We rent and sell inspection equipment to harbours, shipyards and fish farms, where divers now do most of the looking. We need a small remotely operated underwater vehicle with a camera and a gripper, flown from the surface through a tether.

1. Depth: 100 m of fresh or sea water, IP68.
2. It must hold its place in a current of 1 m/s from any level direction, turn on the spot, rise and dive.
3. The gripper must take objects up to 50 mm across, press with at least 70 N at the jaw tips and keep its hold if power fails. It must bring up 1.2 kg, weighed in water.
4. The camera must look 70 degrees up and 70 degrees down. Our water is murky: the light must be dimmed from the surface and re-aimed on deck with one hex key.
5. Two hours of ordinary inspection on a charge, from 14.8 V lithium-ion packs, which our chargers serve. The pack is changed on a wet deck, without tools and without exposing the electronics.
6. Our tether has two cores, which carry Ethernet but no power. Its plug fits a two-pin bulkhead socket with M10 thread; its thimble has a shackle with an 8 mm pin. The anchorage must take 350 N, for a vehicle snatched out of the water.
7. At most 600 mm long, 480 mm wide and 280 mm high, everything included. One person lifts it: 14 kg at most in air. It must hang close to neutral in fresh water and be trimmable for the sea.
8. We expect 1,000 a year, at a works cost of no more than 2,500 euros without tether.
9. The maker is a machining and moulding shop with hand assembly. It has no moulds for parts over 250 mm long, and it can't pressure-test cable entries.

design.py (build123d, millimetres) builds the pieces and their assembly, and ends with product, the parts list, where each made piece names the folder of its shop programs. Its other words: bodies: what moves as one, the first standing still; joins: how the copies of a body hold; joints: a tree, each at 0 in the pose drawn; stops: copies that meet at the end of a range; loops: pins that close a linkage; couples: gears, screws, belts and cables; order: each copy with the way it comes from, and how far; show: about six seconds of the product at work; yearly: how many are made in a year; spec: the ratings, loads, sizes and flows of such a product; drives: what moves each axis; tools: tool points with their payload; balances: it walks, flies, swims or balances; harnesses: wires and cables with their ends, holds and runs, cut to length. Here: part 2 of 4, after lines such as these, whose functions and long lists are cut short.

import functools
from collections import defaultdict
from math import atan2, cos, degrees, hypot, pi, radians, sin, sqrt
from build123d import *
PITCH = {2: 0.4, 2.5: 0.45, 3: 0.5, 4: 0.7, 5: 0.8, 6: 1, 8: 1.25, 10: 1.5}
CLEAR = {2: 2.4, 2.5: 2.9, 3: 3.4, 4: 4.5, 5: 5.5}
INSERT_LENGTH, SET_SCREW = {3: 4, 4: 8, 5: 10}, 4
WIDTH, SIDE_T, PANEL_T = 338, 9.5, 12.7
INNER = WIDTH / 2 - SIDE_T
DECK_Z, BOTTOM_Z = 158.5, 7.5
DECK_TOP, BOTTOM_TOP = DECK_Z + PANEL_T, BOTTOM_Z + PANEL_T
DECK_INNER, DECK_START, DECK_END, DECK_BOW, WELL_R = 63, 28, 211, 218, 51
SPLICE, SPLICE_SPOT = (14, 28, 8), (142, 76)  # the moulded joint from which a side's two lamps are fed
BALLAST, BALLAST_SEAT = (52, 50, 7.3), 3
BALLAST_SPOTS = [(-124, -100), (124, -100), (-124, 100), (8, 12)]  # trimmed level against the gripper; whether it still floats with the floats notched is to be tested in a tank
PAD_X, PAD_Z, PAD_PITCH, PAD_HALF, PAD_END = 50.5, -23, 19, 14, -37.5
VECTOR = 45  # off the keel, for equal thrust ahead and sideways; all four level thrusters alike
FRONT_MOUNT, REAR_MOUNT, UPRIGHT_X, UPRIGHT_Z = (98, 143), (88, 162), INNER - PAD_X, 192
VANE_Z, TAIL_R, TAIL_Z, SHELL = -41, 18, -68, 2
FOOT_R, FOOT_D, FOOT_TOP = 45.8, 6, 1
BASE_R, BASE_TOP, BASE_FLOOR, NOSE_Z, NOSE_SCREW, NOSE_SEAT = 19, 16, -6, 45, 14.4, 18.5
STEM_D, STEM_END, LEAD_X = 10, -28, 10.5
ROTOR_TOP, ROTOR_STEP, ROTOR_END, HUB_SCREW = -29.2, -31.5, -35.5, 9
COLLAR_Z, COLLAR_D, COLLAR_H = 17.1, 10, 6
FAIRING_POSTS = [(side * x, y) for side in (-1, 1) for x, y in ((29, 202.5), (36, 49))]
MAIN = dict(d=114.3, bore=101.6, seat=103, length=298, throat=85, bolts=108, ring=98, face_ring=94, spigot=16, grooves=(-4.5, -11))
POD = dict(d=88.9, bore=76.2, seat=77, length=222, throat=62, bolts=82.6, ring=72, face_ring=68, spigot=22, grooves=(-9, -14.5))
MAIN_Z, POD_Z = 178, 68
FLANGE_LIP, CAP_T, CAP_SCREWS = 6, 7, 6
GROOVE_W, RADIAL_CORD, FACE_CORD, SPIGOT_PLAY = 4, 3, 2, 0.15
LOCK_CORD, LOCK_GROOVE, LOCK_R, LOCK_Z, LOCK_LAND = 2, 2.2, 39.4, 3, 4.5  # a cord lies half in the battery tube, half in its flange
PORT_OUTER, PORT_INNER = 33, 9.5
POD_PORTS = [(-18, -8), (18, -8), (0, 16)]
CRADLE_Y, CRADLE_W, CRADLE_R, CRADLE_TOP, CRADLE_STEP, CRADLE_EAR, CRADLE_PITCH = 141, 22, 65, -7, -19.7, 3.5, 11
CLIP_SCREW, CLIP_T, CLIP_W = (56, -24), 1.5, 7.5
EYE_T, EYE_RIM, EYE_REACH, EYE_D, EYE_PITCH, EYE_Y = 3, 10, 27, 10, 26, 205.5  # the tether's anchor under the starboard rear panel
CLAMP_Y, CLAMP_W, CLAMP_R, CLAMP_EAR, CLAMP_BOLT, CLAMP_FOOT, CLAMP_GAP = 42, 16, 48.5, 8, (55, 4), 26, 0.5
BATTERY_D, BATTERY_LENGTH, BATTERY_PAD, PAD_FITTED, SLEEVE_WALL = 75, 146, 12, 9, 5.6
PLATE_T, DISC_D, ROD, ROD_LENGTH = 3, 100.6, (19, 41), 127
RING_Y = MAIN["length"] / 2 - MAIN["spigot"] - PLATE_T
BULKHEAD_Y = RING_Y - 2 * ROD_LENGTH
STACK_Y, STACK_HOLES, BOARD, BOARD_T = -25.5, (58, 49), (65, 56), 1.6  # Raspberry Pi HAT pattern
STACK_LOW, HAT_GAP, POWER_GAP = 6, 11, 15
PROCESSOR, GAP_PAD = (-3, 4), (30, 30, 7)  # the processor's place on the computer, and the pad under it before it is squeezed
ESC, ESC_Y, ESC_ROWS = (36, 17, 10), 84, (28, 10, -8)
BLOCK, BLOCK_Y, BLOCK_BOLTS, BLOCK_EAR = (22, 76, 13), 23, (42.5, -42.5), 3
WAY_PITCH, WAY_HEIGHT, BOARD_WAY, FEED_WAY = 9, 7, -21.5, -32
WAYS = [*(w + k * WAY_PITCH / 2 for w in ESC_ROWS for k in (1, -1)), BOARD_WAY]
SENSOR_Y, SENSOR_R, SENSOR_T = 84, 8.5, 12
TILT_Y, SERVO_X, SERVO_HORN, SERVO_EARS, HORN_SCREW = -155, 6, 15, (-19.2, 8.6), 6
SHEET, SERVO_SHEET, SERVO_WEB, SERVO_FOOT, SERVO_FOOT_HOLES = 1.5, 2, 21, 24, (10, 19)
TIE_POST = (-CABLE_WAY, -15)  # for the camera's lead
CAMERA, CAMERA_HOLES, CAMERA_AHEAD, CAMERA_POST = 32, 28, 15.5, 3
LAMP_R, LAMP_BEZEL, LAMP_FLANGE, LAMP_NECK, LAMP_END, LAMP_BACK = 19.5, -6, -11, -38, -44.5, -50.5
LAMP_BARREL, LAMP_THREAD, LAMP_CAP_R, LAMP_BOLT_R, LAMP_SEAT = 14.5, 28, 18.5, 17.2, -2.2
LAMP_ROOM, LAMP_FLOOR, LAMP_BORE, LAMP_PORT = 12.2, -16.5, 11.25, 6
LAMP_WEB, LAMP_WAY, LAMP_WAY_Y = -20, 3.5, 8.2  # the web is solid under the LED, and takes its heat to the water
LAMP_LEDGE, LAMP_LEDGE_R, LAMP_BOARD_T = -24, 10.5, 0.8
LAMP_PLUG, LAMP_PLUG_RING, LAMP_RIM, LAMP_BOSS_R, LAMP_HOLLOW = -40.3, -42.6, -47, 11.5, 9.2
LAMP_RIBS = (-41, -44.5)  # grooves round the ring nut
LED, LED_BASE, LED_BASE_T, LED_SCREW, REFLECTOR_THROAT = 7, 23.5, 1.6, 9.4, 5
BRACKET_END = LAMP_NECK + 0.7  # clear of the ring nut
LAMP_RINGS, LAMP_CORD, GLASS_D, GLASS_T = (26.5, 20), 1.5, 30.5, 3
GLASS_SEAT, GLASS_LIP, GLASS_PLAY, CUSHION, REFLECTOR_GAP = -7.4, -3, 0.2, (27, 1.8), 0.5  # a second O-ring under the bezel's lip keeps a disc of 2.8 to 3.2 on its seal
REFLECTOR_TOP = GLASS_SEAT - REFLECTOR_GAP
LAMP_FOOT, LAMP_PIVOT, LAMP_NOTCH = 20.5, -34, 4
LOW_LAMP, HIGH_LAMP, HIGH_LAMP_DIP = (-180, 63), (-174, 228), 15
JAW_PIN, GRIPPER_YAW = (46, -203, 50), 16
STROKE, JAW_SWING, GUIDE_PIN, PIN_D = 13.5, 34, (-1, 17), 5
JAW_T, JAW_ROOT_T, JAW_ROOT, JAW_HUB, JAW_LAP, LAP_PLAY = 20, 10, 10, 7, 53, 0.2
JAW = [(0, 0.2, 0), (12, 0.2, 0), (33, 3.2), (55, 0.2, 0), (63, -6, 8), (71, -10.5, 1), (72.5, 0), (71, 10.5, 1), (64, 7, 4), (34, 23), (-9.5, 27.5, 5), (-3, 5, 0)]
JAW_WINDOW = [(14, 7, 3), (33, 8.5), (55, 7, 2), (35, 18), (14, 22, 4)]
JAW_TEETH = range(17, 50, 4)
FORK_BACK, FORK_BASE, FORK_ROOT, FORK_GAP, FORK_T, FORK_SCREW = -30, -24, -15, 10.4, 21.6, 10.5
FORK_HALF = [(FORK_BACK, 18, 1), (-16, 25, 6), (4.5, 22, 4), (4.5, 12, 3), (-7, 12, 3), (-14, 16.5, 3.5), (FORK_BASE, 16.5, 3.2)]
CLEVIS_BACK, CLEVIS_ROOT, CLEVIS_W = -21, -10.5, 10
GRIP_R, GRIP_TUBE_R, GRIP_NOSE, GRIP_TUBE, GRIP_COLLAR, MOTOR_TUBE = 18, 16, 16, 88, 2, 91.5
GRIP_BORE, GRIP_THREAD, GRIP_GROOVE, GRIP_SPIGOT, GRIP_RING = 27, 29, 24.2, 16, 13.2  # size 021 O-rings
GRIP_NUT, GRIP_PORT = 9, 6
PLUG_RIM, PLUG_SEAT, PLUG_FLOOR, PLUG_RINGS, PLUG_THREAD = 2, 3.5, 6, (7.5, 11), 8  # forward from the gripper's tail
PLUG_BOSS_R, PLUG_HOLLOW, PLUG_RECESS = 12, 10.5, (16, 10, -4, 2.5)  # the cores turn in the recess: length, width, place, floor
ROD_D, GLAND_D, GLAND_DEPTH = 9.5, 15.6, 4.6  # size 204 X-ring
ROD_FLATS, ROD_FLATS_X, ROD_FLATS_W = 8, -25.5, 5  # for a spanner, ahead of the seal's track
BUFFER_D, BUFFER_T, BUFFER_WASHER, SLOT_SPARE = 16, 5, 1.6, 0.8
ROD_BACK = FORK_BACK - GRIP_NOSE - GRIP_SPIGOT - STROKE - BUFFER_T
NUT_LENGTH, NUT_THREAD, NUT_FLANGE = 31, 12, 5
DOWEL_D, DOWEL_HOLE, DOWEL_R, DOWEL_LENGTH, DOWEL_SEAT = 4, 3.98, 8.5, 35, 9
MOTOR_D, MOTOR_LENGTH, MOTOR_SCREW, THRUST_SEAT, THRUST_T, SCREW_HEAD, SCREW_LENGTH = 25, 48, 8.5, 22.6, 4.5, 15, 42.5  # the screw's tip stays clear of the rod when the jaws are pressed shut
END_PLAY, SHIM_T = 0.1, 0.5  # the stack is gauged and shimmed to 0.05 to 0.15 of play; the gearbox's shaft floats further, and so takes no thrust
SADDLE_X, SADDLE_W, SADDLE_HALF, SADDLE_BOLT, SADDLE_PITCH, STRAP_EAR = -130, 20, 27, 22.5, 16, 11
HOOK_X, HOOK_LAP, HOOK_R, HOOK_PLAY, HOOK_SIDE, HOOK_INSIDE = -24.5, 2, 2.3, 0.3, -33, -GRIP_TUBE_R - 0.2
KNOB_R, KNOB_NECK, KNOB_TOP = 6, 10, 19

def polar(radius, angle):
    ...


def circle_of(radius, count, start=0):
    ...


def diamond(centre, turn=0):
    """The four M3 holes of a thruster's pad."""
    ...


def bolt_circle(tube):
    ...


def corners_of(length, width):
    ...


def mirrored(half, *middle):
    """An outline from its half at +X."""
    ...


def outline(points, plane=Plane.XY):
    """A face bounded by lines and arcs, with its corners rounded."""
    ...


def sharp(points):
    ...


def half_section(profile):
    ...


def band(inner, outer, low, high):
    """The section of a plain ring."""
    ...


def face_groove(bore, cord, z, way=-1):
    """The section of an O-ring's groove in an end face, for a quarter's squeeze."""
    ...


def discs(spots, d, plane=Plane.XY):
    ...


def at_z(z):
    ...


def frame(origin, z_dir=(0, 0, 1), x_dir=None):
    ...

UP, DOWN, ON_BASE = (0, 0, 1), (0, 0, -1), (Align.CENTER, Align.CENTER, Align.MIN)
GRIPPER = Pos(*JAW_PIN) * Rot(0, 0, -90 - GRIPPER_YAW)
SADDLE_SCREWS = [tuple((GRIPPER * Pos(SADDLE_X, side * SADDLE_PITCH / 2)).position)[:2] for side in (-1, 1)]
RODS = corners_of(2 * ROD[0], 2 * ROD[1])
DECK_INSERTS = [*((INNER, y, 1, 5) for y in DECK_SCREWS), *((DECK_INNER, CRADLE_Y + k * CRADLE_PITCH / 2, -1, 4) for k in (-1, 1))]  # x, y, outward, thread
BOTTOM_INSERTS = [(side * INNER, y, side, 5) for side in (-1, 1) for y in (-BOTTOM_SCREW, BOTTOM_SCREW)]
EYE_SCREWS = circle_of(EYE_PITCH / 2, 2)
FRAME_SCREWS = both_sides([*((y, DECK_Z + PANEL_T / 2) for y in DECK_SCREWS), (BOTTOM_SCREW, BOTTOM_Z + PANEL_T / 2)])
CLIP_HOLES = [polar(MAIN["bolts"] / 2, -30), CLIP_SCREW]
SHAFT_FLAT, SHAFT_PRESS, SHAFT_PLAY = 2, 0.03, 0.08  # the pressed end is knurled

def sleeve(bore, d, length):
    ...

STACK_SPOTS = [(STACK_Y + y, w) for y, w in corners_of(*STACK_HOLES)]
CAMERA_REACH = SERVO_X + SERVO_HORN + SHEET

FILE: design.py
def make_speed_controller():
    with BuildPart() as unit:
        with BuildSketch():
            RectangleRounded(*ESC[:2], 1.5)
        extrude(amount=7)
        with Locations((4 - ESC[0] / 2, 0)):
            Box(8, 15, ESC[2], align=ON_BASE)  # phase terminals
        extrude(discs([(4 - ESC[0] / 2, y) for y in (-5, 0, 5)], 3.2, at_z(ESC[2])), -1.5, mode=Mode.SUBTRACT)
    return unit.part


def pole_block(up):
    """One pole: a clamp for the battery's lead and seven for the branches, all entered from behind. up: 1 if Y points up the tray."""
    back = Plane.YZ.offset(-BLOCK[0] / 2)
    with BuildPart() as block:
        Box(*BLOCK, align=ON_BASE)
        with BuildSketch():
            SlotCenterToCenter(BLOCK_BOLTS[0] - BLOCK_BOLTS[1], 8, rotation=90)
        extrude(amount=BLOCK_EAR)
        extrude(discs([(0, w) for w in BLOCK_BOLTS], CLEAR[3]), BLOCK_EAR, mode=Mode.SUBTRACT)
        for ways, entry, well in ((WAYS, 4.5, 5), ([FEED_WAY], 7, 7)):
            extrude(discs([(up * w, WAY_HEIGHT) for w in ways], entry, back), 1.5, mode=Mode.SUBTRACT)
            extrude(discs([(5 - BLOCK[0] / 2, up * w) for w in ways], well, at_z(BLOCK[2])), -2, mode=Mode.SUBTRACT)  # wells of the clamp screws
    return block.part


def make_terminal_block():
    return pole_block(1)


def make_fuse_block():
    with BuildPart() as block:
        add(pole_block(-1))
        with Locations(*((4, -w, BLOCK[2]) for w in WAYS)):
            Box(10.9, 3.8, 7, align=ON_BASE)  # mini blade fuses
    return block.part


def make_current_sensor():
    with BuildPart() as sensor:
        extrude(outline(mirrored([(SENSOR_R, 0, 0), (SENSOR_R, SENSOR_R, 0)], (0, 2 * SENSOR_R)), Plane.YZ), SENSOR_T / 2, both=True)
        extrude(discs([(0, SENSOR_R)], 9, Plane.YZ), SENSOR_T, both=True, mode=Mode.SUBTRACT)
    return sensor.part


def make_leak_probe():
    with BuildPart() as probe:
        Box(14, 7, 4, align=ON_BASE)
    return probe.part


# ---------------------------------------------------------------- lamp

LAMP_BOLTS = circle_of(LAMP_BOLT_R, 4, 45)
BRACKET_HOLES = [LAMP_PIVOT + k * PAD_PITCH / 2 for k in range(3)]  # pivot screw, set screw, slot screw


def make_lamp_body():
    thread, seat = LAMP_THREAD / 2, GLASS_D / 2 + GLASS_PLAY
    outside = [(LAMP_R, LAMP_BEZEL), (LAMP_R, LAMP_FLANGE + 0.5), (LAMP_R - 0.5, LAMP_FLANGE), (LAMP_BARREL, LAMP_FLANGE), (LAMP_BARREL, LAMP_NECK + 0.5), (thread - 0.8, LAMP_NECK + 0.5), (thread - 0.8, LAMP_NECK - 1.5), (thread, LAMP_NECK - 1.5), (thread, LAMP_END + 0.7), (thread - 0.7, LAMP_END)]
    with BuildPart() as body:
        rear = [(LAMP_BORE + 0.4, LAMP_END), (LAMP_BORE, LAMP_END + 0.9), (LAMP_BORE, LAMP_LEDGE), (LAMP_LEDGE_R, LAMP_LEDGE), (LAMP_LEDGE_R, LAMP_WEB), (0, LAMP_WEB)]
        revolve(half_section([*outside, *rear, (0, LAMP_FLOOR), (LAMP_ROOM, LAMP_FLOOR), (LAMP_ROOM, GLASS_SEAT), (seat, GLASS_SEAT), (seat, LAMP_BEZEL)]), Axis.Z)
        for spots, d in (([(0, LAMP_WAY_Y)], LAMP_WAY), (circle_of(LED_SCREW, 2), 2)):
            extrude(discs(spots, d, at_z(LAMP_WEB)), LAMP_FLOOR - LAMP_WEB, mode=Mode.SUBTRACT)
        revolve(face_groove(LAMP_RINGS[0], LAMP_CORD, GLASS_SEAT), Axis.Z, mode=Mode.SUBTRACT)
        extrude(discs(LAMP_BOLTS, 2, at_z(LAMP_FLANGE)), LAMP_BEZEL - LAMP_FLANGE, mode=Mode.SUBTRACT)
    return body.part


def make_lamp_bezel():
    seat = GLASS_D / 2 + GLASS_PLAY
    with BuildPart() as bezel:
        revolve(half_section([(14.5, 0), (LAMP_R - 0.8, 0), (LAMP_R, -0.8), (LAMP_R, LAMP_BEZEL), (seat, LAMP_BEZEL), (seat, GLASS_LIP), (13.7, GLASS_LIP), (13.7, -0.8)]), Axis.Z)
        extrude(discs(LAMP_BOLTS, 2.2), LAMP_BEZEL, mode=Mode.SUBTRACT)
        with BuildSketch():  # notches for the screw heads
            with PolarLocations(LAMP_BOLT_R + 2, 4, 45):
                SlotCenterToCenter(4, LAMP_NOTCH)
        extrude(amount=LAMP_SEAT, mode=Mode.SUBTRACT)
    return bezel.part


def make_lamp_cap():
    """It is pushed in and doesn't turn, so that the cable stays on the side away from the thruster."""
    land, rim = LAMP_BORE - 0.05, LAMP_THREAD / 2 - 0.7
    with BuildPart() as cap:
        revolve(half_section([(0, LAMP_END), (LAMP_HOLLOW, LAMP_END), (LAMP_HOLLOW, LAMP_PLUG), (land - 0.3, LAMP_PLUG), (land, LAMP_PLUG - 0.5), (land, LAMP_END), (rim, LAMP_END), (rim, LAMP_RIM), (LAMP_BOSS_R, LAMP_RIM), (LAMP_BOSS_R, LAMP_BACK + 0.4), (LAMP_BOSS_R - 0.4, LAMP_BACK), (0, LAMP_BACK)]), Axis.Z)
        revolve(band(LAMP_RINGS[1] / 2, land, LAMP_PLUG_RING - 1, LAMP_PLUG_RING + 1), Axis.Z, mode=Mode.SUBTRACT)
        extrude(discs([(LAMP_PORT, 0)], 6, at_z(LAMP_BACK)), LAMP_PLUG - LAMP_BACK, mode=Mode.SUBTRACT)
    return cap.part


def make_lamp_nut():
    thread, lip = LAMP_THREAD / 2, LAMP_BOSS_R + 0.2
    with BuildPart() as nut:
        inside = [(thread, LAMP_NECK), (thread, LAMP_RIM + 2), (thread + 0.2, LAMP_RIM + 2), (thread + 0.2, LAMP_RIM), (lip, LAMP_RIM), (lip, LAMP_BACK)]
        revolve(half_section([*inside, (LAMP_CAP_R - 2, LAMP_BACK), (LAMP_CAP_R, LAMP_BACK + 2), (LAMP_CAP_R, LAMP_NECK - 0.5), (LAMP_CAP_R - 0.5, LAMP_NECK)]), Axis.Z)
        for z in LAMP_RIBS:
            revolve(band(LAMP_CAP_R - 0.6, LAMP_CAP_R, z - 0.5, z + 0.5), Axis.Z, mode=Mode.SUBTRACT)
    return nut.part


def make_lamp_bracket():
    with BuildPart() as bracket:
        with BuildSketch(at_z(BRACKET_END)):
            Circle(LAMP_BARREL + 2)
            with Locations((LAMP_FOOT - 5, 0)):
                RectangleRounded(10, 12, 1)
            Circle(LAMP_BARREL + 0.2, mode=Mode.SUBTRACT)
        extrude(amount=LAMP_FLANGE - BRACKET_END)
        extrude(discs([(0, z) for z in BRACKET_HOLES], 3, Plane.YZ), LAMP_FOOT, mode=Mode.SUBTRACT)
    return bracket.part


def make_led_module():
    with BuildPart() as led:
        Cylinder(LED_BASE / 2, LED_BASE_T, align=ON_BASE)
        for spots, d in (([(0, LAMP_WAY_Y)], LAMP_WAY), (circle_of(LED_SCREW, 2), 2.2)):
            extrude(discs(spots, d), LED_BASE_T, mode=Mode.SUBTRACT)
        Box(LED, LED, LED_BASE_T + 0.8, align=ON_BASE)
        with Locations((0, 0, LED_BASE_T + 0.8)):
            Sphere(LED / 2 - 0.3, arc_size1=0, align=ON_BASE)
    return led.part


def make_reflector():
    """A cup that stands round the LED and turns forward all that leaves it more than 60 degrees off the beam; it ends short of the glass."""
    low, rim = LAMP_FLOOR + LED_BASE_T, LAMP_ROOM - 0.12
    with BuildPart() as reflector:
        revolve(half_section([(REFLECTOR_THROAT, low), (REFLECTOR_THROAT + 0.7, low), (rim, REFLECTOR_TOP - 0.6), (rim, REFLECTOR_TOP), (rim - 1, REFLECTOR_TOP), (REFLECTOR_THROAT, low + 0.6)]), Axis.Z)
    return reflector.part


def make_lamp_board():
    return sleeve(0, 2 * LAMP_BORE - 0.3, LAMP_BOARD_T)


def make_lamp_splice():
    with BuildPart() as splice:
        with BuildSketch():
            RectangleRounded(*SPLICE[:2], 1.5)
        extrude(amount=SPLICE[2])
        Cylinder(CLEAR[4] / 2, SPLICE[2], align=ON_BASE, mode=Mode.SUBTRACT)
    return splice.part


# ---------------------------------------------------------------- gripper

# Where the guide screw stands in the open jaw
SLOT_END = polar(hypot(GUIDE_PIN[0] - STROKE, GUIDE_PIN[1]), degrees(atan2(GUIDE_PIN[1], GUIDE_PIN[0] - STROKE)) - JAW_SWING)


def make_jaw():
    with BuildPart() as jaw:
        extrude(outline(JAW), JAW_T / 2, both=True)
        Cylinder(JAW_HUB, JAW_T)
        extrude(outline(JAW_WINDOW), JAW_T, both=True, mode=Mode.SUBTRACT)
        with BuildSketch():
            Circle(PIN_D / 2)
            far = Vector(SLOT_END) + (Vector(SLOT_END) - GUIDE_PIN).normalized() * SLOT_SPARE  # room for the buffer to give
            SlotCenterPoint((far + GUIDE_PIN) / 2, far, PIN_D + 0.1)
            with Locations(*((x, 2.6 - 3 * ((x - 33.5) / 21.5) ** 2) for x in JAW_TEETH)):
                Circle(1.6)  # serrations along the hollow edge
        extrude(amount=JAW_T, both=True, mode=Mode.SUBTRACT)
        with Locations((JAW_ROOT - 20, 10, JAW_ROOT_T), (JAW_ROOT - 20, 10, -JAW_ROOT_T)):
            Box(40, 50, JAW_ROOT_T, mode=Mode.SUBTRACT)  # the root runs between the fork's ears
        with BuildSketch(at_z(-LAP_PLAY)):  # the two jaws lap at hub and tip
            Circle(JAW_HUB + 0.4)
            with Locations((JAW_LAP + 15, 0)):
                Rectangle(30, 50)
        extrude(amount=JAW_T, mode=Mode.SUBTRACT)
    return jaw.part


def make_fork():
    with BuildPart() as fork:
        extrude(outline([*FORK_HALF, *((x, -y, r) for x, y, r in reversed(FORK_HALF))]), FORK_T / 2, both=True)
        with Locations((FORK_ROOT + 15, 0)):
            Box(30, 60, FORK_GAP, mode=Mode.SUBTRACT)
        pins = [GUIDE_PIN, (GUIDE_PIN[0], -GUIDE_PIN[1])]
        extrude(discs(pins, PIN_D), FORK_T, mode=Mode.SUBTRACT)
        extrude(discs(pins, 4), -FORK_T, mode=Mode.SUBTRACT)
        for spots, d in (([(0, 0)], ROD_D + 0.3), (circle_of(FORK_SCREW, 2), CLEAR[3])):
            extrude(discs(spots, d, Plane.YZ.offset(FORK_BACK)), FORK_BASE - FORK_BACK, mode=Mode.SUBTRACT)
    return fork.part


def make_clevis():
    half = CLEVIS_W / 2
    with BuildPart() as clevis:
        extrude(outline([(CLEVIS_BACK, -half, 0), (0, -half, 0), (half, 0), (0, half, 0), (CLEVIS_BACK, half, 0)]), FORK_T / 2, both=True)
        with Locations((CLEVIS_ROOT + 10, 0)):
            Box(20, CLEVIS_W, FORK_GAP, mode=Mode.SUBTRACT)
        extrude(discs([(0, 0)], PIN_D), FORK_T, mode=Mode.SUBTRACT)
        extrude(discs([(0, 0)], 4), -FORK_T, mode=Mode.SUBTRACT)
        extrude(discs([(0, 0)], 6, Plane.YZ.offset(CLEVIS_BACK)), CLEVIS_ROOT - CLEVIS_BACK, mode=Mode.SUBTRACT)
    return clevis.part


def ring_lands(rings):
    """The profile of a plug for the gripper's bore: O-ring grooves and lead-in."""
    land, root, end = GRIP_BORE / 2 - 0.05, GRIP_GROOVE / 2, rings[-1] + GRIP_SPIGOT - GRIP_RING
    return [*(p for z in rings for p in ((land, z - 1.2), (root, z - 1.2), (root, z + 1.2), (land, z + 1.2))), (land, end - 0.8), (land - 0.4, end)]


def spigot(shoulder, way):
    """The profile of a screwed plug, from its shoulder: relief, M29 x 1 thread, seal."""
    thread = GRIP_THREAD / 2
    points = [(thread - 0.8, 0), (thread - 0.8, 2), (thread, 2), (thread, 6), (GRIP_BORE / 2 - 0.05, 7), *ring_lands([GRIP_RING])]
    return [(r, shoulder + way * z) for r, z in points]


def make_gripper_nose():
    """It turns freely about the rod as it is screwed in, by a pin spanner in the fork's screw holes."""
    plug = spigot(-GRIP_NOSE, -1)
    with BuildPart() as nose:
        head = [(GLAND_D / 2, 0), (GRIP_R - 0.8, 0), (GRIP_R, -0.8), (GRIP_R, -4), (GRIP_R - 0.8, -4), (GRIP_R - 0.8, -6), (GRIP_R, -6), (GRIP_R, 1.5 - GRIP_NOSE), (GRIP_R - 1.5, -GRIP_NOSE)]
        revolve(half_section([*head, *plug, (ROD_D / 2, plug[-1][1]), (ROD_D / 2, -GLAND_DEPTH), (GLAND_D / 2, -GLAND_DEPTH)]), Axis.Z)
        extrude(discs(circle_of(FORK_SCREW, 2), 3), -8, mode=Mode.SUBTRACT)
    return nose.part


def tube_mouth(end, way):
    """The profile of a tube's end that takes a screwed plug."""
    thread = GRIP_THREAD / 2
    mouth = [(GRIP_TUBE_R, 0.3), (GRIP_TUBE_R - 0.3, 0), (thread, 0), (thread, 7), (thread + 0.1, 7), (thread + 0.1, 9), (GRIP_BORE / 2 + 0.45, 9), (GRIP_BORE / 2, 10.5)]
    return [(r, end + way * z) for r, z in mouth]


def make_gripper_tube():
    with BuildPart() as tube:
        revolve(half_section([*tube_mouth(GRIP_TUBE / 2, -1), *reversed(tube_mouth(-GRIP_TUBE / 2, 1))]), Axis.Z)
    return tube.part


def make_motor_tube():
    """Its tail, at z = 0, has a lead-in for the cap's rings and an M32 x 1 thread for the ring nut"""
    bore = GRIP_BORE / 2
    with BuildPart() as tube:
        revolve(half_section([*tube_mouth(MOTOR_TUBE, -1), (bore, 2), (bore + 0.7, 0), (GRIP_TUBE_R - 0.7, 0), (GRIP_TUBE_R, 0.7)]), Axis.Z)
    return tube.part


MOUNT_HALF = GRIP_COLLAR / 2 + GRIP_SPIGOT
DOWELS = circle_of(DOWEL_R, 2, 90)


def make_motor_mount():
    front, rear = spigot(GRIP_COLLAR / 2, 1), spigot(-GRIP_COLLAR / 2, -1)
    with BuildPart() as mount:
        bore = [(6.05, -MOUNT_HALF), (6.05, THRUST_SEAT - MOUNT_HALF), (3.05, THRUST_SEAT - MOUNT_HALF), (3.05, MOUNT_HALF)]
        revolve(half_section([*reversed(front), (GRIP_TUBE_R, GRIP_COLLAR / 2), (GRIP_TUBE_R, -GRIP_COLLAR / 2), *rear, *bore]), Axis.Z)
        extrude(discs(circle_of(MOTOR_SCREW, 2), 3.2), MOUNT_HALF, both=True, mode=Mode.SUBTRACT)
        extrude(discs(DOWELS, DOWEL_HOLE, at_z(MOUNT_HALF)), -DOWEL_SEAT, mode=Mode.SUBTRACT)
    return mount.part


def make_gripper_cap():
    """It is pushed in and doesn't turn, so that the cable's cores are never twisted."""
    lands, rim, (length, width, place, floor) = ring_lands(PLUG_RINGS), GRIP_TUBE_R - 0.8, PLUG_RECESS
    with BuildPart() as cap:
        head = [(0, 0), (PLUG_BOSS_R - 0.4, 0), (PLUG_BOSS_R, 0.4), (PLUG_BOSS_R, PLUG_RIM), (rim, PLUG_RIM), (rim, PLUG_SEAT), (lands[0][0], PLUG_SEAT)]
        revolve(half_section([*head, *lands, (PLUG_HOLLOW, lands[-1][1]), (PLUG_HOLLOW, PLUG_FLOOR), (0, PLUG_FLOOR)]), Axis.Z)
        extrude(discs([(0, GRIP_PORT)], 6), PLUG_FLOOR, mode=Mode.SUBTRACT)
        with BuildSketch(at_z(floor)):
            with Locations((0, place)):
                SlotOverall(length, width)
        extrude(amount=PLUG_FLOOR - floor, mode=Mode.SUBTRACT)
    return cap.part


def make_gripper_nut():
    thread, lip = GRIP_TUBE_R, PLUG_BOSS_R + 0.2
    with BuildPart() as nut:
        inside = [(thread, GRIP_NUT), (thread, PLUG_RIM + 2), (thread + 0.2, PLUG_RIM + 2), (thread + 0.2, PLUG_RIM), (lip, PLUG_RIM), (lip, 0)]
        revolve(half_section([*inside, (GRIP_R - 1.2, 0), (GRIP_R, 1.2), (GRIP_R, GRIP_NUT - 0.8), (GRIP_R - 0.8, GRIP_NUT)]), Axis.Z)
    return nut.part


def stud(thread, shoulder, way, length):
    """The profile of a threaded end with its relief, from the shoulder to the axis."""
    root = thread / 2 - 0.75 * PITCH[thread]
    return [(r, shoulder + way * z) for r, z in ((root, 0), (root, 2), (thread / 2, 2), (thread / 2, length - 0.8), (thread / 2 - 0.8, length), (0, length))]


def make_push_rod():
    run = ROD_D / 2 - 0.025
    with BuildPart() as rod:
        body = [(run - 0.4, CLEVIS_BACK), (run, CLEVIS_BACK - 1.2), (run, ROD_BACK)]
        revolve(half_section([*reversed(stud(6, CLEVIS_BACK, 1, 9)), *body, *stud(8, ROD_BACK, -1, 9)]), Axis.Z)
        with Locations(*((side * (ROD_FLATS / 2 + 1), 0, ROD_FLATS_X) for side in (-1, 1))):
            Box(2, ROD_D, ROD_FLATS_W, mode=Mode.SUBTRACT)
    return rod.part


def make_drive_nut():
    with BuildPart() as nut:
        bore = [(3, -NUT_LENGTH), (3, NUT_THREAD - NUT_LENGTH), (3.4, NUT_THREAD - NUT_LENGTH), (3.4, -11), (4, -11), (4, 0)]
        flange = [(r, z - NUT_LENGTH) for r, z in ((6, NUT_FLANGE), (12, NUT_FLANGE), (12.5, NUT_FLANGE - 0.5), (12.5, 0.5), (12, 0))]
        revolve(half_section([*bore, (5.7, 0), (6, -0.3), *flange]), Axis.Z)
        extrude(discs(DOWELS, DOWEL_D + 0.3, at_z(-NUT_LENGTH)), NUT_FLANGE, mode=Mode.SUBTRACT)
    return nut.part


def make_rod_buffer():
    """Ends the opening stroke; it gives about 1 mm at 200 N while the motor stops, so that the screw can't wedge"""
    return sleeve(ROD_D - 0.2, BUFFER_D, BUFFER_T)


SET_SCREW_Z, SCREW_THREAD = 4 - SCREW_HEAD, 24.5


def make_lead_screw():
    """The head bears on the thrust bearing at z = 0 and takes the motor's shaft. Thread, bearing and washer run in MoS2 grease: at a friction of 0.1, 700 N take 0.33 N m."""
    with BuildPart() as screw:
        head = [(0, 9 - SCREW_HEAD), (2, 9 - SCREW_HEAD), (2, -SCREW_HEAD), (5.1, -SCREW_HEAD), (5.5, 0.4 - SCREW_HEAD), (5.5, 0)]
        revolve(half_section([*head, (3, 0), (3, SCREW_LENGTH - 0.8), (2.2, SCREW_LENGTH), (0, SCREW_LENGTH)]), Axis.Z)
        extrude(discs([(0, SET_SCREW_Z)], 3, Plane.YZ), -6, mode=Mode.SUBTRACT)
    return screw.part


def make_thrust_washer():
    """Takes the push of opening from the lead screw's head to the gearbox's face, past the motor's shaft"""
    return sleeve(7.2, 11.6, THRUST_SEAT - THRUST_T - SCREW_HEAD - SHIM_T - END_PLAY)


def make_gear_motor():
    with BuildPart() as motor:
        revolve(half_section([(0, -3), (2.03, -3), (2.03, 2), (3.5, 2), (3.5, 0), (MOTOR_D / 2, 0), (MOTOR_D / 2, -19), (12.2, -19), (12.2, -MOTOR_LENGTH), (0, -MOTOR_LENGTH)]), Axis.Z)
        extrude(discs(circle_of(MOTOR_SCREW, 2), 3), -7, mode=Mode.SUBTRACT)
        extrude(discs(circle_of(MOTOR_TAG, 2), 3.4, at_z(-MOTOR_LENGTH)), -TAG_H)  # shoulders of the solder tags
    return motor.part


MOTOR_TAG, TAG_H, TAG_HOLE = 9.5, 1.6, 1.8


def make_motor_shaft():
    with BuildPart() as shaft:
        revolve(band(0, 1.99, -3, 10), Axis.Z)
        with Locations((-2.5, 0, 3)):
            Box(2, 4, 7, align=ON_BASE, mode=Mode.SUBTRACT)
    return shaft.part


def make_gripper_board():
    with BuildPart() as board:
        Cylinder(MOTOR_D / 2, BOARD_T, align=ON_BASE)
        extrude(discs(circle_of(MOTOR_TAG, 2), TAG_HOLE), BOARD_T, mode=Mode.SUBTRACT)
    return board.part


def hook(way):
    """One side of the S-shaped seam at which the strap hooks into the saddle: a lip, and the slot for the other's lip."""
    half, slot = HOOK_LAP / 2, HOOK_R + HOOK_PLAY
    seam = [(-half, 2 * HOOK_R, 0), (-half - HOOK_R, HOOK_R), (-half, 0, 0), (half, 0, 0), (half + slot, -slot), (half, -2 * slot, 0)]
    return [(HOOK_X + way * x, way * y, *corner) for x, y, *corner in seam]

def make_gripper_saddle():
    base = BOTTOM_TOP - JAW_PIN[2]
    with BuildPart() as saddle:
        seam = [(0, -CLAMP_GAP, 0), (-GRIP_TUBE_R, 0, 0), (HOOK_INSIDE, hook(1)[0][1], 0.5), *hook(1), (HOOK_SIDE, hook(1)[-1][1], 0.5)]
        extrude(outline([(15, base, 2), (SADDLE_HALF, -14, 2), (SADDLE_HALF, -CLAMP_GAP, 0.5), *seam, (HOOK_SIDE, -14, 2), (-15, base, 2)]), SADDLE_W / 2, both=True)
        Cylinder(GRIP_TUBE_R, SADDLE_W, mode=Mode.SUBTRACT)
        extrude(discs(circle_of(SADDLE_PITCH / 2, 2), 5, Plane.XZ), -base, mode=Mode.SUBTRACT)
        extrude(discs([(SADDLE_BOLT, 0)], 4, Plane.XZ), -base, mode=Mode.SUBTRACT)
    return saddle.part


def make_gripper_strap():
    with BuildPart() as strap:
        seam = [(HOOK_SIDE, hook(-1)[0][1], 0.5), *hook(-1), (0, hook(-1)[-1][1], 0), (0, CLAMP_GAP, 0)]
        extrude(outline([(SADDLE_HALF, CLAMP_GAP, 0.5), (SADDLE_HALF, STRAP_EAR, 1), (17.5, STRAP_EAR, 3), *mirrored([(9, 20.5, 2)]), (HOOK_SIDE, STRAP_EAR - 2, 2), *seam]), SADDLE_W / 2, both=True)
        Cylinder(GRIP_TUBE_R, SADDLE_W, mode=Mode.SUBTRACT)
        extrude(discs([(SADDLE_BOLT, 0)], CLEAR[4], Plane.XZ), -STRAP_EAR, mode=Mode.SUBTRACT)
    return strap.part


def make_thumbscrew():
    with BuildPart() as screw:
        revolve(half_section([(0, -20), (2, -20), (2, 0), (3.2, 0), (3.2, KNOB_NECK), (KNOB_R, KNOB_NECK), (KNOB_R, KNOB_TOP - 0.5), (KNOB_R - 0.5, KNOB_TOP), (0, KNOB_TOP)]), Axis.Z)
        extrude(discs(circle_of(KNOB_R + 0.2, 18, 10), 1, at_z(KNOB_NECK)), KNOB_TOP - KNOB_NECK, mode=Mode.SUBTRACT)
        with Locations((0, 0, KNOB_TOP)):
            Box(3 * KNOB_R, 1, 3, mode=Mode.SUBTRACT)
    return screw.part


def make_pivot_screw():
    shoulder = (FORK_T + FORK_GAP) / 2
    with BuildPart() as screw:
        revolve(half_section([(0, -shoulder - 5), (2, -shoulder - 5), (2, -shoulder), (PIN_D / 2 - 0.025, -shoulder), (PIN_D / 2 - 0.025, 0), (4, 0), (4, 1.4), (3, 2.2), (0, 2.2)]), Axis.Z)
        extrude(hexagon(2.5, 2.2), -1.8, mode=Mode.SUBTRACT)
    return screw.part


# ---------------------------------------------------------------- standard parts

HEADS = {  # diameter, height, key
    "ISO4762": {2: (3.8, 2, 1.5), 2.5: (4.5, 2.5, 2), 3: (5.5, 3, 2.5)},
    "ISO7380": {3: (5.7, 1.65, 2), 4: (7.6, 2.2, 2.5), 5: (9.5, 2.75, 3)},
    "TAPPING": {2.2: (4.2, 1.8, 1.5), 2.9: (5.5, 2.4, 2), 4.2: (8, 3.5, 3)},
}


def hexagon(across, z=0):
    with BuildSketch(at_z(z)) as sketch:
        RegularPolygon(across / 2, 6, major_radius=False)
    return sketch.sketch


def make_screw(standard, d, length):
    head, height, key = HEADS[standard][d]
    side, crest = {"ISO4762": (0.9, 0.45), "ISO7380": (0.25, 0.22), "TAPPING": (0.55, 0.33)}[standard]
    point, tip = (0.8 * d, 0.1 * d) if standard == "TAPPING" else (0.12 * d, 0.38 * d)
    crown_arc = [(0.38 * head, 0.72 * height)] if standard == "ISO7380" else []
    with BuildPart() as screw:
        shank = sharp([(0, -length), (tip, -length), (d / 2, point - length), (d / 2, 0), (head / 2, 0), (head / 2, side * height)])
        revolve(outline([*shank, *crown_arc, (crest * head, height, 0), (0, height, 0)], Plane.XZ), Axis.Z)
        extrude(hexagon(key, height), -0.55 * height, mode=Mode.SUBTRACT)
    return screw.part


def make_set_screw():
    with BuildPart() as screw:
        revolve(half_section([(0, -SET_SCREW), (1.15, -SET_SCREW), (1.5, 0.35 - SET_SCREW), (1.5, 0), (0, 0)]), Axis.Z)
        extrude(hexagon(1.5), -1.2, mode=Mode.SUBTRACT)
    return screw.part


def make_nut(thread, across, height):
    with BuildPart() as nut:
        extrude(hexagon(across), height)
        Cylinder(thread / 2, height, align=ON_BASE, mode=Mode.SUBTRACT)
    return nut.part


def make_lock_nut():
    with BuildPart() as nut:
        add(make_nut(5, 8, 4.7))
        revolve(half_section([(2.5, 4.7), (3.75, 4.7), (3.2, 6.2), (2.5, 6.2)]), Axis.Z)
    return nut.part


def make_standoff(thread, across, length, stud_length, depth):
    with BuildPart() as standoff:
        extrude(hexagon(across), length)
        extrude(discs([(0, 0)], thread), -stud_length)
        extrude(discs([(0, 0)], thread, at_z(length)), -depth, mode=Mode.SUBTRACT)
    return standoff.part


def make_insert(thread):
    with BuildPart() as insert:
        revolve(band(thread / 2, (thread + 1) / 2, -INSERT_LENGTH[thread], 0), Axis.Z)
    return insert.part


def make_o_ring(bore, cord):
    with BuildPart() as ring:
        Torus((bore + cord) / 2, cord / 2)
    return ring.part


# ---------------------------------------------------------------- where each copy goes, in the order of assembly

places, bodies, joins, joints, drives = defaultdict(list), {"frame": []}, [], [], []
FLIP = Rot(180, 0, 0)


def spot(place, *point):
    return [round(v, 3) for v in (place * Pos(*point)).position]


def heading(place, *way):
    return [round(v, 6) for v in ((place * Pos(*way)).position - place.position).normalized()]


def copy(piece, place):
    places[piece].append(place)
    return f"{piece}-{len(places[piece])}"


def fit(steps, piece, place, way=UP, travel=40, join=None, **words):
    """Adds a copy and the step that puts it; it comes from way, in its own axes. join: the other copy, and how."""
    name = copy(piece, place)
    steps.append({"put": [name], "from": heading(place, *way), "travel": travel, **words})
    if join:
        joins.append([name, *join])
    return name


def fit_group(steps, name, group, way, travel):
    steps += [{"group": name, "steps": group}, {"put": ["@" + name], "from": list(way), "travel": travel}]


def fit_inserts(steps, panel, place, inserts):
    # The knurled inserts, here and in the nozzles, are pressed in hot
    for x, y, outward, thread in inserts:
        fit(steps, f"Insert M{thread}", place * frame((x, y, PANEL_T / 2), (outward, 0, 0)), travel=15, join=(panel, "press"))


thrusters = {}


def thruster(name, pad, nose, mount, hand):
    """Builds a thruster whose pad's middle lies at pad; gives its steps. Its cable comes with the penetrator potted on, and is soldered to the stator before the resin is poured."""
    at, steps, rotor, duct = frame(pad, nose, mount) * Pos(-PAD_X, 0, -PAD_Z), [], [], []
    base = fit(steps, "Motor base", at)
    stator = fit(steps, "Stator", at, DOWN, join=(base, "glue"))
    steps.append({"put": [resin := copy("Potting", at)], "in_place": "poured"})
    joins.append([resin, base, "glue"])
    for place in (Pos(0, 0, BASE_TOP), Pos(0, 0, STEM_END) * FLIP):
        fit(steps, "Bush", at * place, join=(base, "press"))
    hub = fit(rotor, "Rotor base", at)
    turning = [hub, fit(rotor, "Rotor shaft", at, DOWN, 70, (hub, "press")), ring := fit(rotor, "Magnet ring", at, UP, 70, (hub, "glue"))]
    fit_group(steps, name + " rotor", rotor, heading(at, *DOWN), 70)
    turning.append(fit(steps, "Shaft collar", at * Pos(0, 0, COLLAR_Z)))
    turning.append(fit(steps, "Set screw", at * frame((-SHAFT_FLAT - SET_SCREW, 0, COLLAR_Z + COLLAR_H / 2), (-1, 0, 0)), travel=60))
    turning.append(fit(steps, f"{hand} propeller", at, DOWN))
    turning += [fit(steps, "Button screw M3x8", at * Pos(x, y, ROTOR_END - SHELL) * FLIP) for x, y in circle_of(HUB_SCREW, 2)]
    nozzle = fit(duct, "Nozzle", at)
    for y, z in diamond((0, PAD_Z)):
        fit(duct, "Insert M3", at * frame((PAD_X, y, z), (1, 0, 0)), travel=15, join=(nozzle, "press"))
    fit_group(steps, name + " nozzle", duct, heading(at, *DOWN), 60)
    for x, y in circle_of(FOOT_R, 4):
        fit(steps, "Thruster screw", at * Pos(x, y, FOOT_TOP))
    fit(steps, "Nose cone", at)
    for x, y in circle_of(NOSE_SCREW, 2, 90):
        fit(steps, "Thruster screw", at * Pos(x, y, NOSE_SEAT))
    bodies[name + " rotor"] = turning
    joints.append({"name": name, "type": "hinge", "on": "frame", "moves": name + " rotor", "at": spot(at, 0, 0, BASE_FLOOR), "axis": heading(at, *UP)})
    drives.append({"joint": name, "by": [stator, ring], "rated": 0.5, "peak": 0.65, "speed": 3800 * 6})
    thrusters[name] = (at, stator, 1 if hand == "Right" else -1)
    return steps


def fit_thruster(steps, name, way, screw, through, *where):
    group = thruster(name, *where)
    at = thrusters[name][0]
    fit_group(steps, name + " thruster", group, way, 140)
    for y, z in diamond((0, PAD_Z)):
        fit(steps, screw, at * frame((PAD_X + through, y, z), (1, 0, 0)))


SIDES = {1: "port", -1: "starboard"}
decks, splices = {}, {}


def deck(side, end):
    """A centre panel with its level thruster."""
    steps, (x, y) = [], FRONT_MOUNT if end < 0 else REAR_MOUNT
    at = frame((0, 0, DECK_Z if side == end else DECK_TOP), (0, 0, side * end), (side, 0, 0))
    decks[side, end] = fit(steps, "Front panel" if end < 0 else "Rear panel", at)
    fit_inserts(steps, decks[side, end], at, DECK_INSERTS)
    nose = (side * sin(radians(VECTOR)), -end * cos(radians(VECTOR)), 0)
    fit_thruster(steps, f"{SIDES[side]} {'front' if end < 0 else 'rear'}", DOWN, "Button screw M3x16", PANEL_T, (side * x, end * y, DECK_Z), nose, UP, "Left" if end < 0 else "Right")
    return steps


def cross_beam(end):
    """A cradle between two centre panels."""
    steps = []
    fit(steps, "Cradle", frame((0, end * CRADLE_Y, MAIN_Z), (0, end, 0), (-end, 0, 0)))
    for side in SIDES:
        fit_group(steps, f"{SIDES[side]} {'front' if end < 0 else 'rear'} panel", deck(side, end), (side, 0, 0), 80)
        for k in (-1, 1):
            fit(steps, "Button screw M4x12", frame((side * (DECK_INNER - CRADLE_EAR), end * CRADLE_Y + k * CRADLE_PITCH / 2, DECK_Z + PANEL_T / 2), (-side, 0, 0)), travel=20)
    if end > 0:
        eye = Pos(-UPRIGHT_X, EYE_Y, DECK_Z - EYE_T)
        fit(steps, "Tether eye", eye, (0, 1, 0))
        for x, y in EYE_SCREWS:
            fit(steps, "Button screw M5x25", eye * Pos(x, y) * FLIP, travel=30)
            fit(steps, "Washer M5", eye * Pos(x, y, EYE_T + PANEL_T))
            fit(steps, "Lock nut M5", eye * Pos(x, y, EYE_T + PANEL_T + 1))
    return steps


def fit_fairings(steps, end):
    for side in SIDES:
        at = frame((side * UPRIGHT_X, 0, DECK_TOP), UP, (end, 0, 0))
        fit(steps, "Float", at * Location(Plane.YZ), (0, 1, 0), 90)
        fit(steps, "Fairing", at, travel=90)
        for x, y in FAIRING_POSTS:
            fit(steps, "Fairing screw", at * Pos(x, y, -PANEL_T) * FLIP, travel=24)
    return steps


lamps, walls = {}, {}


def lamp(name, at):
    """The LED goes in from the front and its driver from behind; the loose cap is turned onto the cable's ready-potted penetrator, and the cable is plugged in before the cap is pushed home."""
    steps, cap = [], []
    body = fit(steps, "Lamp body", at)
    fit(steps, "Lamp bracket", at, DOWN)
    fit(steps, "Set screw", at * frame((LAMP_BARREL + SET_SCREW, 0, BRACKET_HOLES[1]), (1, 0, 0)))
    emitter = fit(steps, "LED module", at * Pos(0, 0, LAMP_FLOOR))  # on heat-conducting paste
    for x, y in circle_of(LED_SCREW, 2):
        fit(steps, "Cap screw M2x5", at * Pos(x, y, LAMP_FLOOR + LED_BASE_T))
    board = fit(steps, "Lamp board", at * Pos(0, 0, LAMP_LEDGE) * FLIP, join=(body, "glue"))  # with heat-conducting silicone, so that its thermistor reads the body
    fit(steps, "Reflector", at, join=(body, "glue"))
    fit(steps, "Glass O-ring", at * Pos(0, 0, GLASS_SEAT - 0.375 * LAMP_CORD))
    fit(steps, "Lamp glass", at * Pos(0, 0, GLASS_SEAT))
    fit(steps, "Cushion O-ring", at * Pos(0, 0, (GLASS_SEAT + GLASS_T + GLASS_LIP) / 2))
    fit(steps, "Lamp bezel", at)
    for x, y in LAMP_BOLTS:
        fit(steps, "Cap screw M2x8", at * Pos(x, y, LAMP_SEAT))
    fit(cap, "Lamp cap", at)
    fit(cap, "Lamp cap O-ring", at * Pos(0, 0, LAMP_PLUG_RING))
    gland = fit(cap, "Tool penetrator", at * Pos(LAMP_PORT, 0, LAMP_BACK) * FLIP)
    fit_group(steps, name + " cap", cap, heading(at, *DOWN), 30)
    fit(steps, "Lamp nut", at, DOWN)
    lamps[name] = (at, board, gland, emitter)
    return steps


def side_wall(side):
    """A side panel with its two lamps."""
    steps = []
    walls[side] = fit(steps, "Side panel", Location(Plane.YZ.offset(INNER if side > 0 else -WIDTH / 2)))
    for level, pivot, dip, face, foot in (("lower", LOW_LAMP, 0, INNER, side), ("upper", HIGH_LAMP, HIGH_LAMP_DIP, WIDTH / 2, -side)):
        name = f"{SIDES[side]} {level} lamp"
        at = frame((side * face, *pivot), (0, *polar(1, 180 + dip)), (foot, 0, 0)) * Pos(-LAMP_FOOT, 0, -LAMP_PIVOT)
        fit_group(steps, name, lamp(name, at), (-foot, 0, 0), 110)
        for z in (LAMP_PIVOT, LAMP_PIVOT + PAD_PITCH):
            fit(steps, "Button screw M3x14", at * frame((LAMP_FOOT + SIDE_T, 0, z), (1, 0, 0)))
    return steps


def along_gripper(x):
    """For the gripper's round pieces: Z forward, X sideways, Y up."""
    return GRIPPER * Location(Plane.YZ.offset(x))


NOSE_END = FORK_BACK - GRIP_NOSE
GRIP_SEAM = NOSE_END - GRIP_TUBE - GRIP_COLLAR / 2
GRIP_TAIL = NOSE_END - GRIP_TUBE - GRIP_COLLAR - MOTOR_TUBE - PLUG_SEAT
GRIP_GLAND = along_gripper(GRIP_TAIL) * Pos(0, GRIP_PORT) * FLIP
MOTOR_FACE = GRIP_SEAM - MOUNT_HALF
GRIPPER_BOARD_X = MOTOR_FACE - MOTOR_LENGTH - TAG_H
glands = {}


def gripper():
    steps, motor, mount, nose, at = [], [], [], [], along_gripper
    case, shaft = copy("Gear motor", at(MOTOR_FACE)), copy("Gear motor shaft", at(MOTOR_FACE))
    motor.append({"put": [case, shaft]})
    fit(motor, "Gripper board", at(GRIPPER_BOARD_X) * FLIP, join=(case, "solder"))
    fit(motor, "Thrust washer", at(MOTOR_FACE))
    seat = at(MOTOR_FACE + THRUST_SEAT - SHIM_T - THRUST_T)
    bodies["lead screw"] = [shaft, fit(motor, "Lead screw", seat), fit(motor, "Set screw", seat * frame((-1.5 - SET_SCREW, 0, SET_SCREW_Z), (-1, 0, 0)))]
    fit(motor, "Thrust bearing", seat, travel=60)
    fit(motor, "Bearing shim", seat * Pos(0, 0, THRUST_T), travel=60)
    steps += motor
    holder = fit(mount, "Motor mount", at(GRIP_SEAM))
    for x, y in DOWELS:
        fit(mount, "Guide dowel", at(GRIP_SEAM + MOUNT_HALF - DOWEL_SEAT) * Pos(x, y), join=(holder, "press"))
    fit_group(steps, "motor mount", mount, heading(GRIPPER, 1, 0, 0), 80)
    for x, y in circle_of(MOTOR_SCREW, 2):
        fit(steps, "Cap screw M3x40", at(GRIP_SEAM + MOUNT_HALF) * Pos(x, y), travel=80)
    for way in (-1, 1):
        fit(steps, "Gripper O-ring", at(GRIP_SEAM + way * (GRIP_COLLAR / 2 + GRIP_RING)), (0, 0, way), 70)
    nut = at(ROD_BACK - BUFFER_WASHER)  # the nut is slid onto the dowels in plain sight, and the motor draws it in
    bodies["push rod"] = [fit(steps, "Drive nut", nut), fit(steps, "Buffer washer", nut), rod := fit(steps, "Push rod", at(0))]
    bodies["push rod"].append(fit(steps, "Rod buffer", at(ROD_BACK), travel=80, join=(rod, "press")))
    fit(steps, "Gripper tube", at(NOSE_END - GRIP_TUBE / 2), travel=130)
    fit(nose, "Gripper nose", at(FORK_BACK))
    fit(nose, "Gripper O-ring", at(NOSE_END - GRIP_RING), DOWN)
    fit_group(steps, "gripper nose", nose, heading(GRIPPER, 1, 0, 0), 80)
    fit(steps, "Rod seal", at(FORK_BACK - GLAND_DEPTH / 2))
    fit(steps, "Fork", GRIPPER, (1, 0, 0))
    for x, y in circle_of(FORK_SCREW, 2):
        fit(steps, "Cap screw M3x12", at(FORK_BASE) * Pos(x, y), travel=50)
    bodies["push rod"].append(fit(steps, "Clevis", GRIPPER, (1, 0, 0)))  # tightened on the rod's shoulder, which carries the jaws' side load; the rod is then turned back in the drive nut until the clevis is in line, by half a turn at most, before its threadlocker sets
    bodies["port jaw"], bodies["starboard jaw"] = ([fit(steps, "Jaw", GRIPPER * turn, (0, 1, 0), 50)] for turn in (Pos(), FLIP))
    bodies["push rod"].append(fit(steps, "Pivot screw", GRIPPER * Pos(0, 0, FORK_T / 2)))
    for side in SIDES:
        fit(steps, "Pivot screw", GRIPPER * Pos(GUIDE_PIN[0], side * GUIDE_PIN[1], FORK_T / 2))
    fit(steps, "Motor tube", at(GRIP_TAIL + PLUG_SEAT), DOWN, 80)
    cap = []
    fit(cap, "Gripper cap", at(GRIP_TAIL))
    for z in PLUG_RINGS:
        fit(cap, "Gripper O-ring", at(GRIP_TAIL + z))
    glands["gripper tool"] = fit(cap, "Tool penetrator", GRIP_GLAND)  # the loose cap is turned onto it
    fit_group(steps, "gripper cap", cap, heading(GRIPPER, -1, 0, 0), 40)
    fit(steps, "Gripper nut", at(GRIP_TAIL), DOWN)  # it passes over the cable and its far penetrator
    fit(steps, "Gripper saddle", saddle := at(SADDLE_X), (0, -1, 0))
    steps.append({"put": [strap := copy("Gripper strap", saddle)], "path": [[round((SADDLE_W + 1) * v, 3) for v in heading(saddle, *UP)], [0, 0, 40]]})  # slid into its hook along the tube
    joins.append([strap, "Gripper tube-1", "clamp"])
    fit(steps, "Thumbscrew", saddle * frame((SADDLE_BOLT, STRAP_EAR, 0), (0, 1, 0)))
    return steps


def tube_end(tube, height, end):
    """Z points out of the tube, Y up."""
    return frame((0, end * tube["length"] / 2, height), (0, end, 0), (-end, 0, 0))


def fit_ports(steps, face, ports):
    """Each fitting goes through the cap from outside, with its cable already potted in it, and takes its nut from inside."""
    for name, (piece, (u, w)) in ports.items():
        glands[name] = fit(steps, piece, face * Pos(-u, w, CAP_T))
        fit(steps, "Penetrator nut", face * Pos(-u, w) * FLIP)


def closure(tube, size, at, lids, ports=None):
    """A seal flange with its rings and its cap; gives the steps and the radial rings. The fittings are tightened in the loose cap."""
    steps, face = [], at * Pos(0, 0, FLANGE_LIP)
    fit(steps, f"{size} flange", at)
    rings = [fit(steps, f"{size} radial O-ring", at * Pos(0, 0, z), DOWN) for z in tube["grooves"]]
    fit(steps, f"{size} face O-ring", face * Pos(0, 0, -0.375 * FACE_CORD))
    cap = [] if ports else steps
    for lid in lids:
        fit(cap, lid, face, travel=60)
    if ports:
        fit_ports(cap, face, ports)
        fit_group(steps, f"{size.lower()} penetrators", cap, heading(at, *UP), 60)
    for x, y in bolt_circle(tube):
        if tube is POD or abs(y - CLIP_HOLES[0][1]) > 1:  # the other two go in with the clips
            fit(steps, "Cap screw M3x12", face * Pos(x, y, CAP_T))
    return steps, rings


POD_FITTINGS = {"pod minus": ("Power penetrator", POD_PORTS[0]), "pod plus": ("Power penetrator", POD_PORTS[1]), "pod vent": ("Relief valve", POD_PORTS[2])}
BENCH_FITTINGS = {
    "vent": ("Vent plug", polar(PORT_OUTER, 54)),
    "tether": ("Tether socket", polar(PORT_OUTER, 90)),  # above all cables, and standing out past its neighbours
    "depth": ("Depth sensor", polar(PORT_OUTER, 126)),
}
CABLE_FITTINGS = {
    "port front": ("Thruster penetrator", polar(PORT_OUTER, 18)),
    "starboard front": ("Thruster penetrator", polar(PORT_OUTER, 162)),
    "starboard lamps": ("Signal penetrator", polar(PORT_OUTER, 198)),
    "minus": ("Power penetrator", polar(PORT_OUTER, 234)),
    "gripper": ("Signal penetrator", polar(PORT_OUTER, 270)),
    "plus": ("Power penetrator", polar(PORT_OUTER, 306)),
    "port lamps": ("Signal penetrator", polar(PORT_OUTER, 342)),
    **{f"{SIDES[side]} {name}": ("Thruster penetrator", (side * PORT_INNER, level * PORT_INNER)) for side in SIDES for name, level in (("upright", 1), ("rear", -1))},
}
MAIN_FITTINGS = BENCH_FITTINGS | CABLE_FITTINGS
BATTERY_Y, BATTERY_Z = POD["spigot"] - POD["length"] / 2, POD_Z - (POD["bore"] - BATTERY_D) / 2


def shut_pod(steps, end, rings, travel):
    steps.append({"put": [f"@battery {'rear' if end > 0 else 'front'} cap"], "from": [0, end, 0], "travel": travel})
    joins.extend([ring, "Battery tube-1", "press"] for ring in rings)  # the squeezed rings keep the flange from turning, and the cord keeps it in
    steps.append({"put": [copy("Locking cord", tube_end(POD, POD_Z, end) * Pos(0, 0, -LOCK_Z))], "in_place": "threaded"})


def battery_pod():
    """The battery tube, empty and open at the stern."""
    steps = []
    fit(steps, "Battery tube", frame((0, -POD["length"] / 2, POD_Z), (0, 1, 0), (1, 0, 0)))
    group, rings = closure(POD, "Battery", tube_end(POD, POD_Z, -1), ["Battery front cap"])
    steps.append({"group": "battery front cap", "steps": group})
    shut_pod(steps, -1, rings, 40)
    return steps


def load_battery(steps, rings):
    """As before every dive: the pack and the rear cap go straight in from behind the frame."""
    fit(steps, "Battery", frame((0, BATTERY_Y, BATTERY_Z), (0, 1, 0), (1, 0, 0)), travel=320)
    at = frame((0, BATTERY_Y + BATTERY_LENGTH + PAD_FITTED, POD_Z), (0, 1, 0), (1, 0, 0))
    fit(steps, "Battery pad", at * Pos(0, 0, -(PAD_FITTED + BATTERY_PAD) / 2), travel=170)
    fit(steps, "Battery sleeve", at, travel=170)
    shut_pod(steps, 1, rings, 135)


def keel():
    """The bottom panel with battery tube, gripper and ballast."""
    steps, at = [], Pos(0, 0, BOTTOM_Z)
    fit_inserts(steps, fit(steps, "Bottom panel", at), at, BOTTOM_INSERTS)
    clamps = [frame((0, y, POD_Z), (0, -1, 0), (1, 0, 0)) for y in (-CLAMP_Y, CLAMP_Y)]
    for clamp in clamps:
        fit(steps, "Battery clamp", clamp, (0, 1, 0), 60)
    for x, y in corners_of(2 * CLAMP_FOOT, 2 * CLAMP_Y):
        fit(steps, "Button screw M4x20", at * Pos(x, y) * FLIP)
    for x, y in BALLAST_SPOTS:
        fit(steps, "Ballast", at * Pos(x, y) * FLIP)
        fit(steps, "Ballast screw", at * Pos(x, y, -BALLAST_SEAT) * FLIP)
    fit_group(steps, "battery tube", battery_pod(), UP, 80)
    for clamp in clamps:
        fit(steps, "Battery clamp", clamp * FLIP, (0, -1, 0), 60, ("Battery tube-1", "clamp"))
        for side in SIDES:
            fit(steps, "Cap screw M3x16", clamp * frame((side * CLAMP_BOLT[0], CLAMP_GAP + CLAMP_EAR, CLAMP_BOLT[1]), (0, 1, 0)), travel=60)
    fit_group(steps, "gripper", gripper(), UP, 110)
    for x, y in SADDLE_SCREWS:
        fit(steps, "Button screw M5x25", at * Pos(x, y) * FLIP)
    return steps


def on_tray(side, y, w, lift=0):
    """For what lies on a face of the tray: X forward, Z away from it."""
    return frame((side * (PLATE_T / 2 + lift), y, MAIN_Z + w), (side, 0, 0), (0, -1, 0))


def across_tube(y):
    """Z forward, X to port, Y up."""
    return frame((0, y, MAIN_Z), (0, -1, 0), (1, 0, 0))


SERVO = frame((SERVO_X, TILT_Y, MAIN_Z), (1, 0, 0), (0, -1, 0))
CAMERA_AT = across_tube(TILT_Y - CAMERA_AHEAD - SHEET) * Rot(0, 0, 180)
LEAK_PROBE = on_tray(-1, 10, -43.5)
CURRENT_SENSOR = on_tray(-1, SENSOR_Y, FEED_WAY)
controllers, blocks = {}, {}


def electronics(steps):
    """Builds the tray on the bench and fits it to the rear flange; gives the last screw of each."""
    fit(steps, "Tray ring", across_tube(RING_Y + PLATE_T))
    plate = []
    fit(plate, "Tray", frame((-PLATE_T / 2, 0, MAIN_Z), (1, 0, 0), (0, 1, 0)))
    for side in SIDES:  # controllers, current sensor and probe sit on double-sided tape
        for name, w in zip(("front", "upright", "rear"), ESC_ROWS):
            controllers[f"{SIDES[side]} {name}"] = (fit(plate, "Speed controller", on_tray(side, ESC_Y, w), travel=60, join=("Tray-1", "glue")), w)
        blocks[side] = fit(plate, "Fuse block" if side > 0 else "Terminal block", on_tray(side, BLOCK_Y, 0), travel=60)
    for w in BLOCK_BOLTS:
        fit(plate, "Cap screw M3x14", on_tray(1, BLOCK_Y, w, BLOCK_EAR), travel=90)
        fit(plate, "Lock nut M3", on_tray(-1, BLOCK_Y, w, BLOCK_EAR), travel=60)
    fit(plate, "Leak probe", LEAK_PROBE, travel=60, join=("Tray-1", "glue"))
    fit(plate, "Current sensor", CURRENT_SENSOR, travel=60, join=("Tray-1", "glue"))
    fit(plate, "Gap pad", on_tray(-1, STACK_Y, 0) * Pos(*PROCESSOR), travel=60, join=("Tray-1", "glue"))
    for side, foot, lower, post, gap, upper in ((1, "Tray standoff", "Tether interface", "Long standoff", POWER_GAP, "Power board"), (-1, "Tray spacer", "Computer", "Hat standoff", HAT_GAP, "Autopilot board")):
        level = STACK_LOW + BOARD_T
        for corner, lift, board, height in ((foot, 0, lower, STACK_LOW), (post, level, upper, gap), ("Board screw", level + gap + BOARD_T, None, 0)):
            for y, w in STACK_SPOTS:
                fit(plate, corner, on_tray(side, y, w, lift), travel=70)
            if board:
                fit(plate, board, on_tray(side, STACK_Y, 0, lift + height), travel=70)
    steps += [{"group": "tray", "steps": plate}, {"put": ["@tray"], "path": [[0, -20, 0], [0, 0, 140]]}]
    for u, w in RODS:
        for y in (RING_Y, RING_Y - ROD_LENGTH):
            fit(steps, "Tray rod", across_tube(y) * Pos(u, w), travel=280)
    head = []
    fit(head, "Bulkhead", across_tube(BULKHEAD_Y))
    fit(head, "Tray spacer", across_tube(BULKHEAD_Y - PLATE_T) * Pos(*TIE_POST))
    fit(head, "Board screw", across_tube(BULKHEAD_Y) * Pos(*TIE_POST) * FLIP)
    fit(head, "Servo bracket", frame((SERVO_X, BULKHEAD_Y - PLATE_T, MAIN_Z), (-1, 0, 0), (0, -1, 0)), (1, 0, 0))
    for x in SERVO_FOOT_HOLES:
        fit(head, "Button screw M3x10", across_tube(BULKHEAD_Y) * Pos(SERVO_X - x, 0) * FLIP)
        fit(head, "Lock nut M3", across_tube(BULKHEAD_Y - PLATE_T - SERVO_SHEET) * Pos(SERVO_X - x, 0))
    head.append({"put": [copy("Tilt servo", SERVO), copy("Servo horn", SERVO)], "from": [1, 0, 0], "travel": 70})
    for x in SERVO_EARS:
        fit(head, "Cap screw M2x5", SERVO * Pos(x, 0, 2.5), travel=60)
    tilting = ["Servo horn-1", fit(head, "Camera bracket", frame((CAMERA_REACH, TILT_Y - CAMERA_AHEAD - SHEET, MAIN_Z), (0, 1, 0), (-1, 0, 0)), (-1, 0, 0), 70)]
    tilting += [fit(head, "Cap screw M2x4", SERVO * Pos(0, y, SERVO_HORN + SHEET)) for y in (-HORN_SCREW, HORN_SCREW)]
    tilting.append(fit(head, "Camera", CAMERA_AT))
    for x, y in corners_of(CAMERA_HOLES, CAMERA_HOLES):
        tilting += [fit(head, "Cap screw M2x8", CAMERA_AT * Pos(x, y, CAMERA_POST + BOARD_T)), fit(head, "Nut M2", CAMERA_AT * Pos(x, y, -SHEET) * FLIP, travel=20)]
    bodies["camera"] = tilting
    fit_group(steps, "camera head", head, (0, -1, 0), 20)
    return plate[-1]["put"][0], [fit(steps, "Button screw M3x8", across_tube(BULKHEAD_Y - PLATE_T) * Pos(u, w), travel=80) for u, w in RODS][-1]


def clip_tube(steps, end):
    """Two clips hold an end of the electronics tube to its cradle."""
    lid = tube_end(MAIN, MAIN_Z, end) * Pos(0, 0, FLANGE_LIP + CAP_T)
    for side in SIDES:
        fit(steps, "Clip spacer", lid * Pos(side * CLIP_SCREW[0], CLIP_SCREW[1]) * FLIP, DOWN, 80)
        fit(steps, "Tube clip", lid * Pos(0, 0, CLIP_T / 2) * Rot(0, 90 - 90 * side, 0), (0, 0, side), 80)
        for (x, y), screw in zip(CLIP_HOLES, ("Cap screw M3x14", "Cap screw M3x20")):
            fit(steps, screw, lid * Pos(side * x, y, CLIP_T), travel=80)


order, beams = keel(), {"rear beam": cross_beam(1), "front beam": cross_beam(-1)}
fit_fairings(beams["front beam"], -1)
for side in SIDES:
    fit_group(order, f"{SIDES[side]} side", side_wall(side), (side, 0, 0), 130)
    for low in (True, False):
        if side > 0 and not low:
            for name, beam in beams.items():
                order += [{"group": name, "steps": beam}, {"put": ["@" + name], "path": [[-3, 0, 0], [0, 0, 220]]}]  # past the lamp's screw heads
        for y, z in FRAME_SCREWS:
            if (z < DECK_Z) == low:
                fit(order, "Button screw M5x20", frame((side * WIDTH / 2, y, z), (side, 0, 0)), travel=70)
for side in SIDES:
    fit_thruster(order, f"{SIDES[side]} upright", UP, "Button screw M3x14", SIDE_T, (side * INNER, 0, UPRIGHT_Z), DOWN, (side, 0, 0), "Right" if side > 0 else "Left")
    under = Pos(side * SPLICE_SPOT[0], -SPLICE_SPOT[1], DECK_Z) * FLIP  # the splice has come with the side panel, on its two lamps' cables
    splices[side] = fit(order, "Lamp splice", under)
    fit(order, "Splice screw", under * Pos(0, 0, SPLICE[2]))
# The wet wiring parts at the main cap: thrusters, lamps, gripper and battery cap each bring a cable with its penetrator potted on and tested.
# These are nutted into the cap while its inside is open to a socket. The tray follows; nothing is potted on the vehicle, and nothing is live.
pod_cap, pod_rings = closure(POD, "Battery", tube_end(POD, POD_Z, 1), ["Battery rear cap"], POD_FITTINGS)
order.append({"group": "battery rear cap", "steps": pod_cap})
stern, rear_rings = closure(MAIN, "Main", tube_end(MAIN, MAIN_Z, 1), ["Main cap"], BENCH_FITTINGS)
fit_group(order, "main cap", stern, UP, 140)
clip_tube(order, 1)
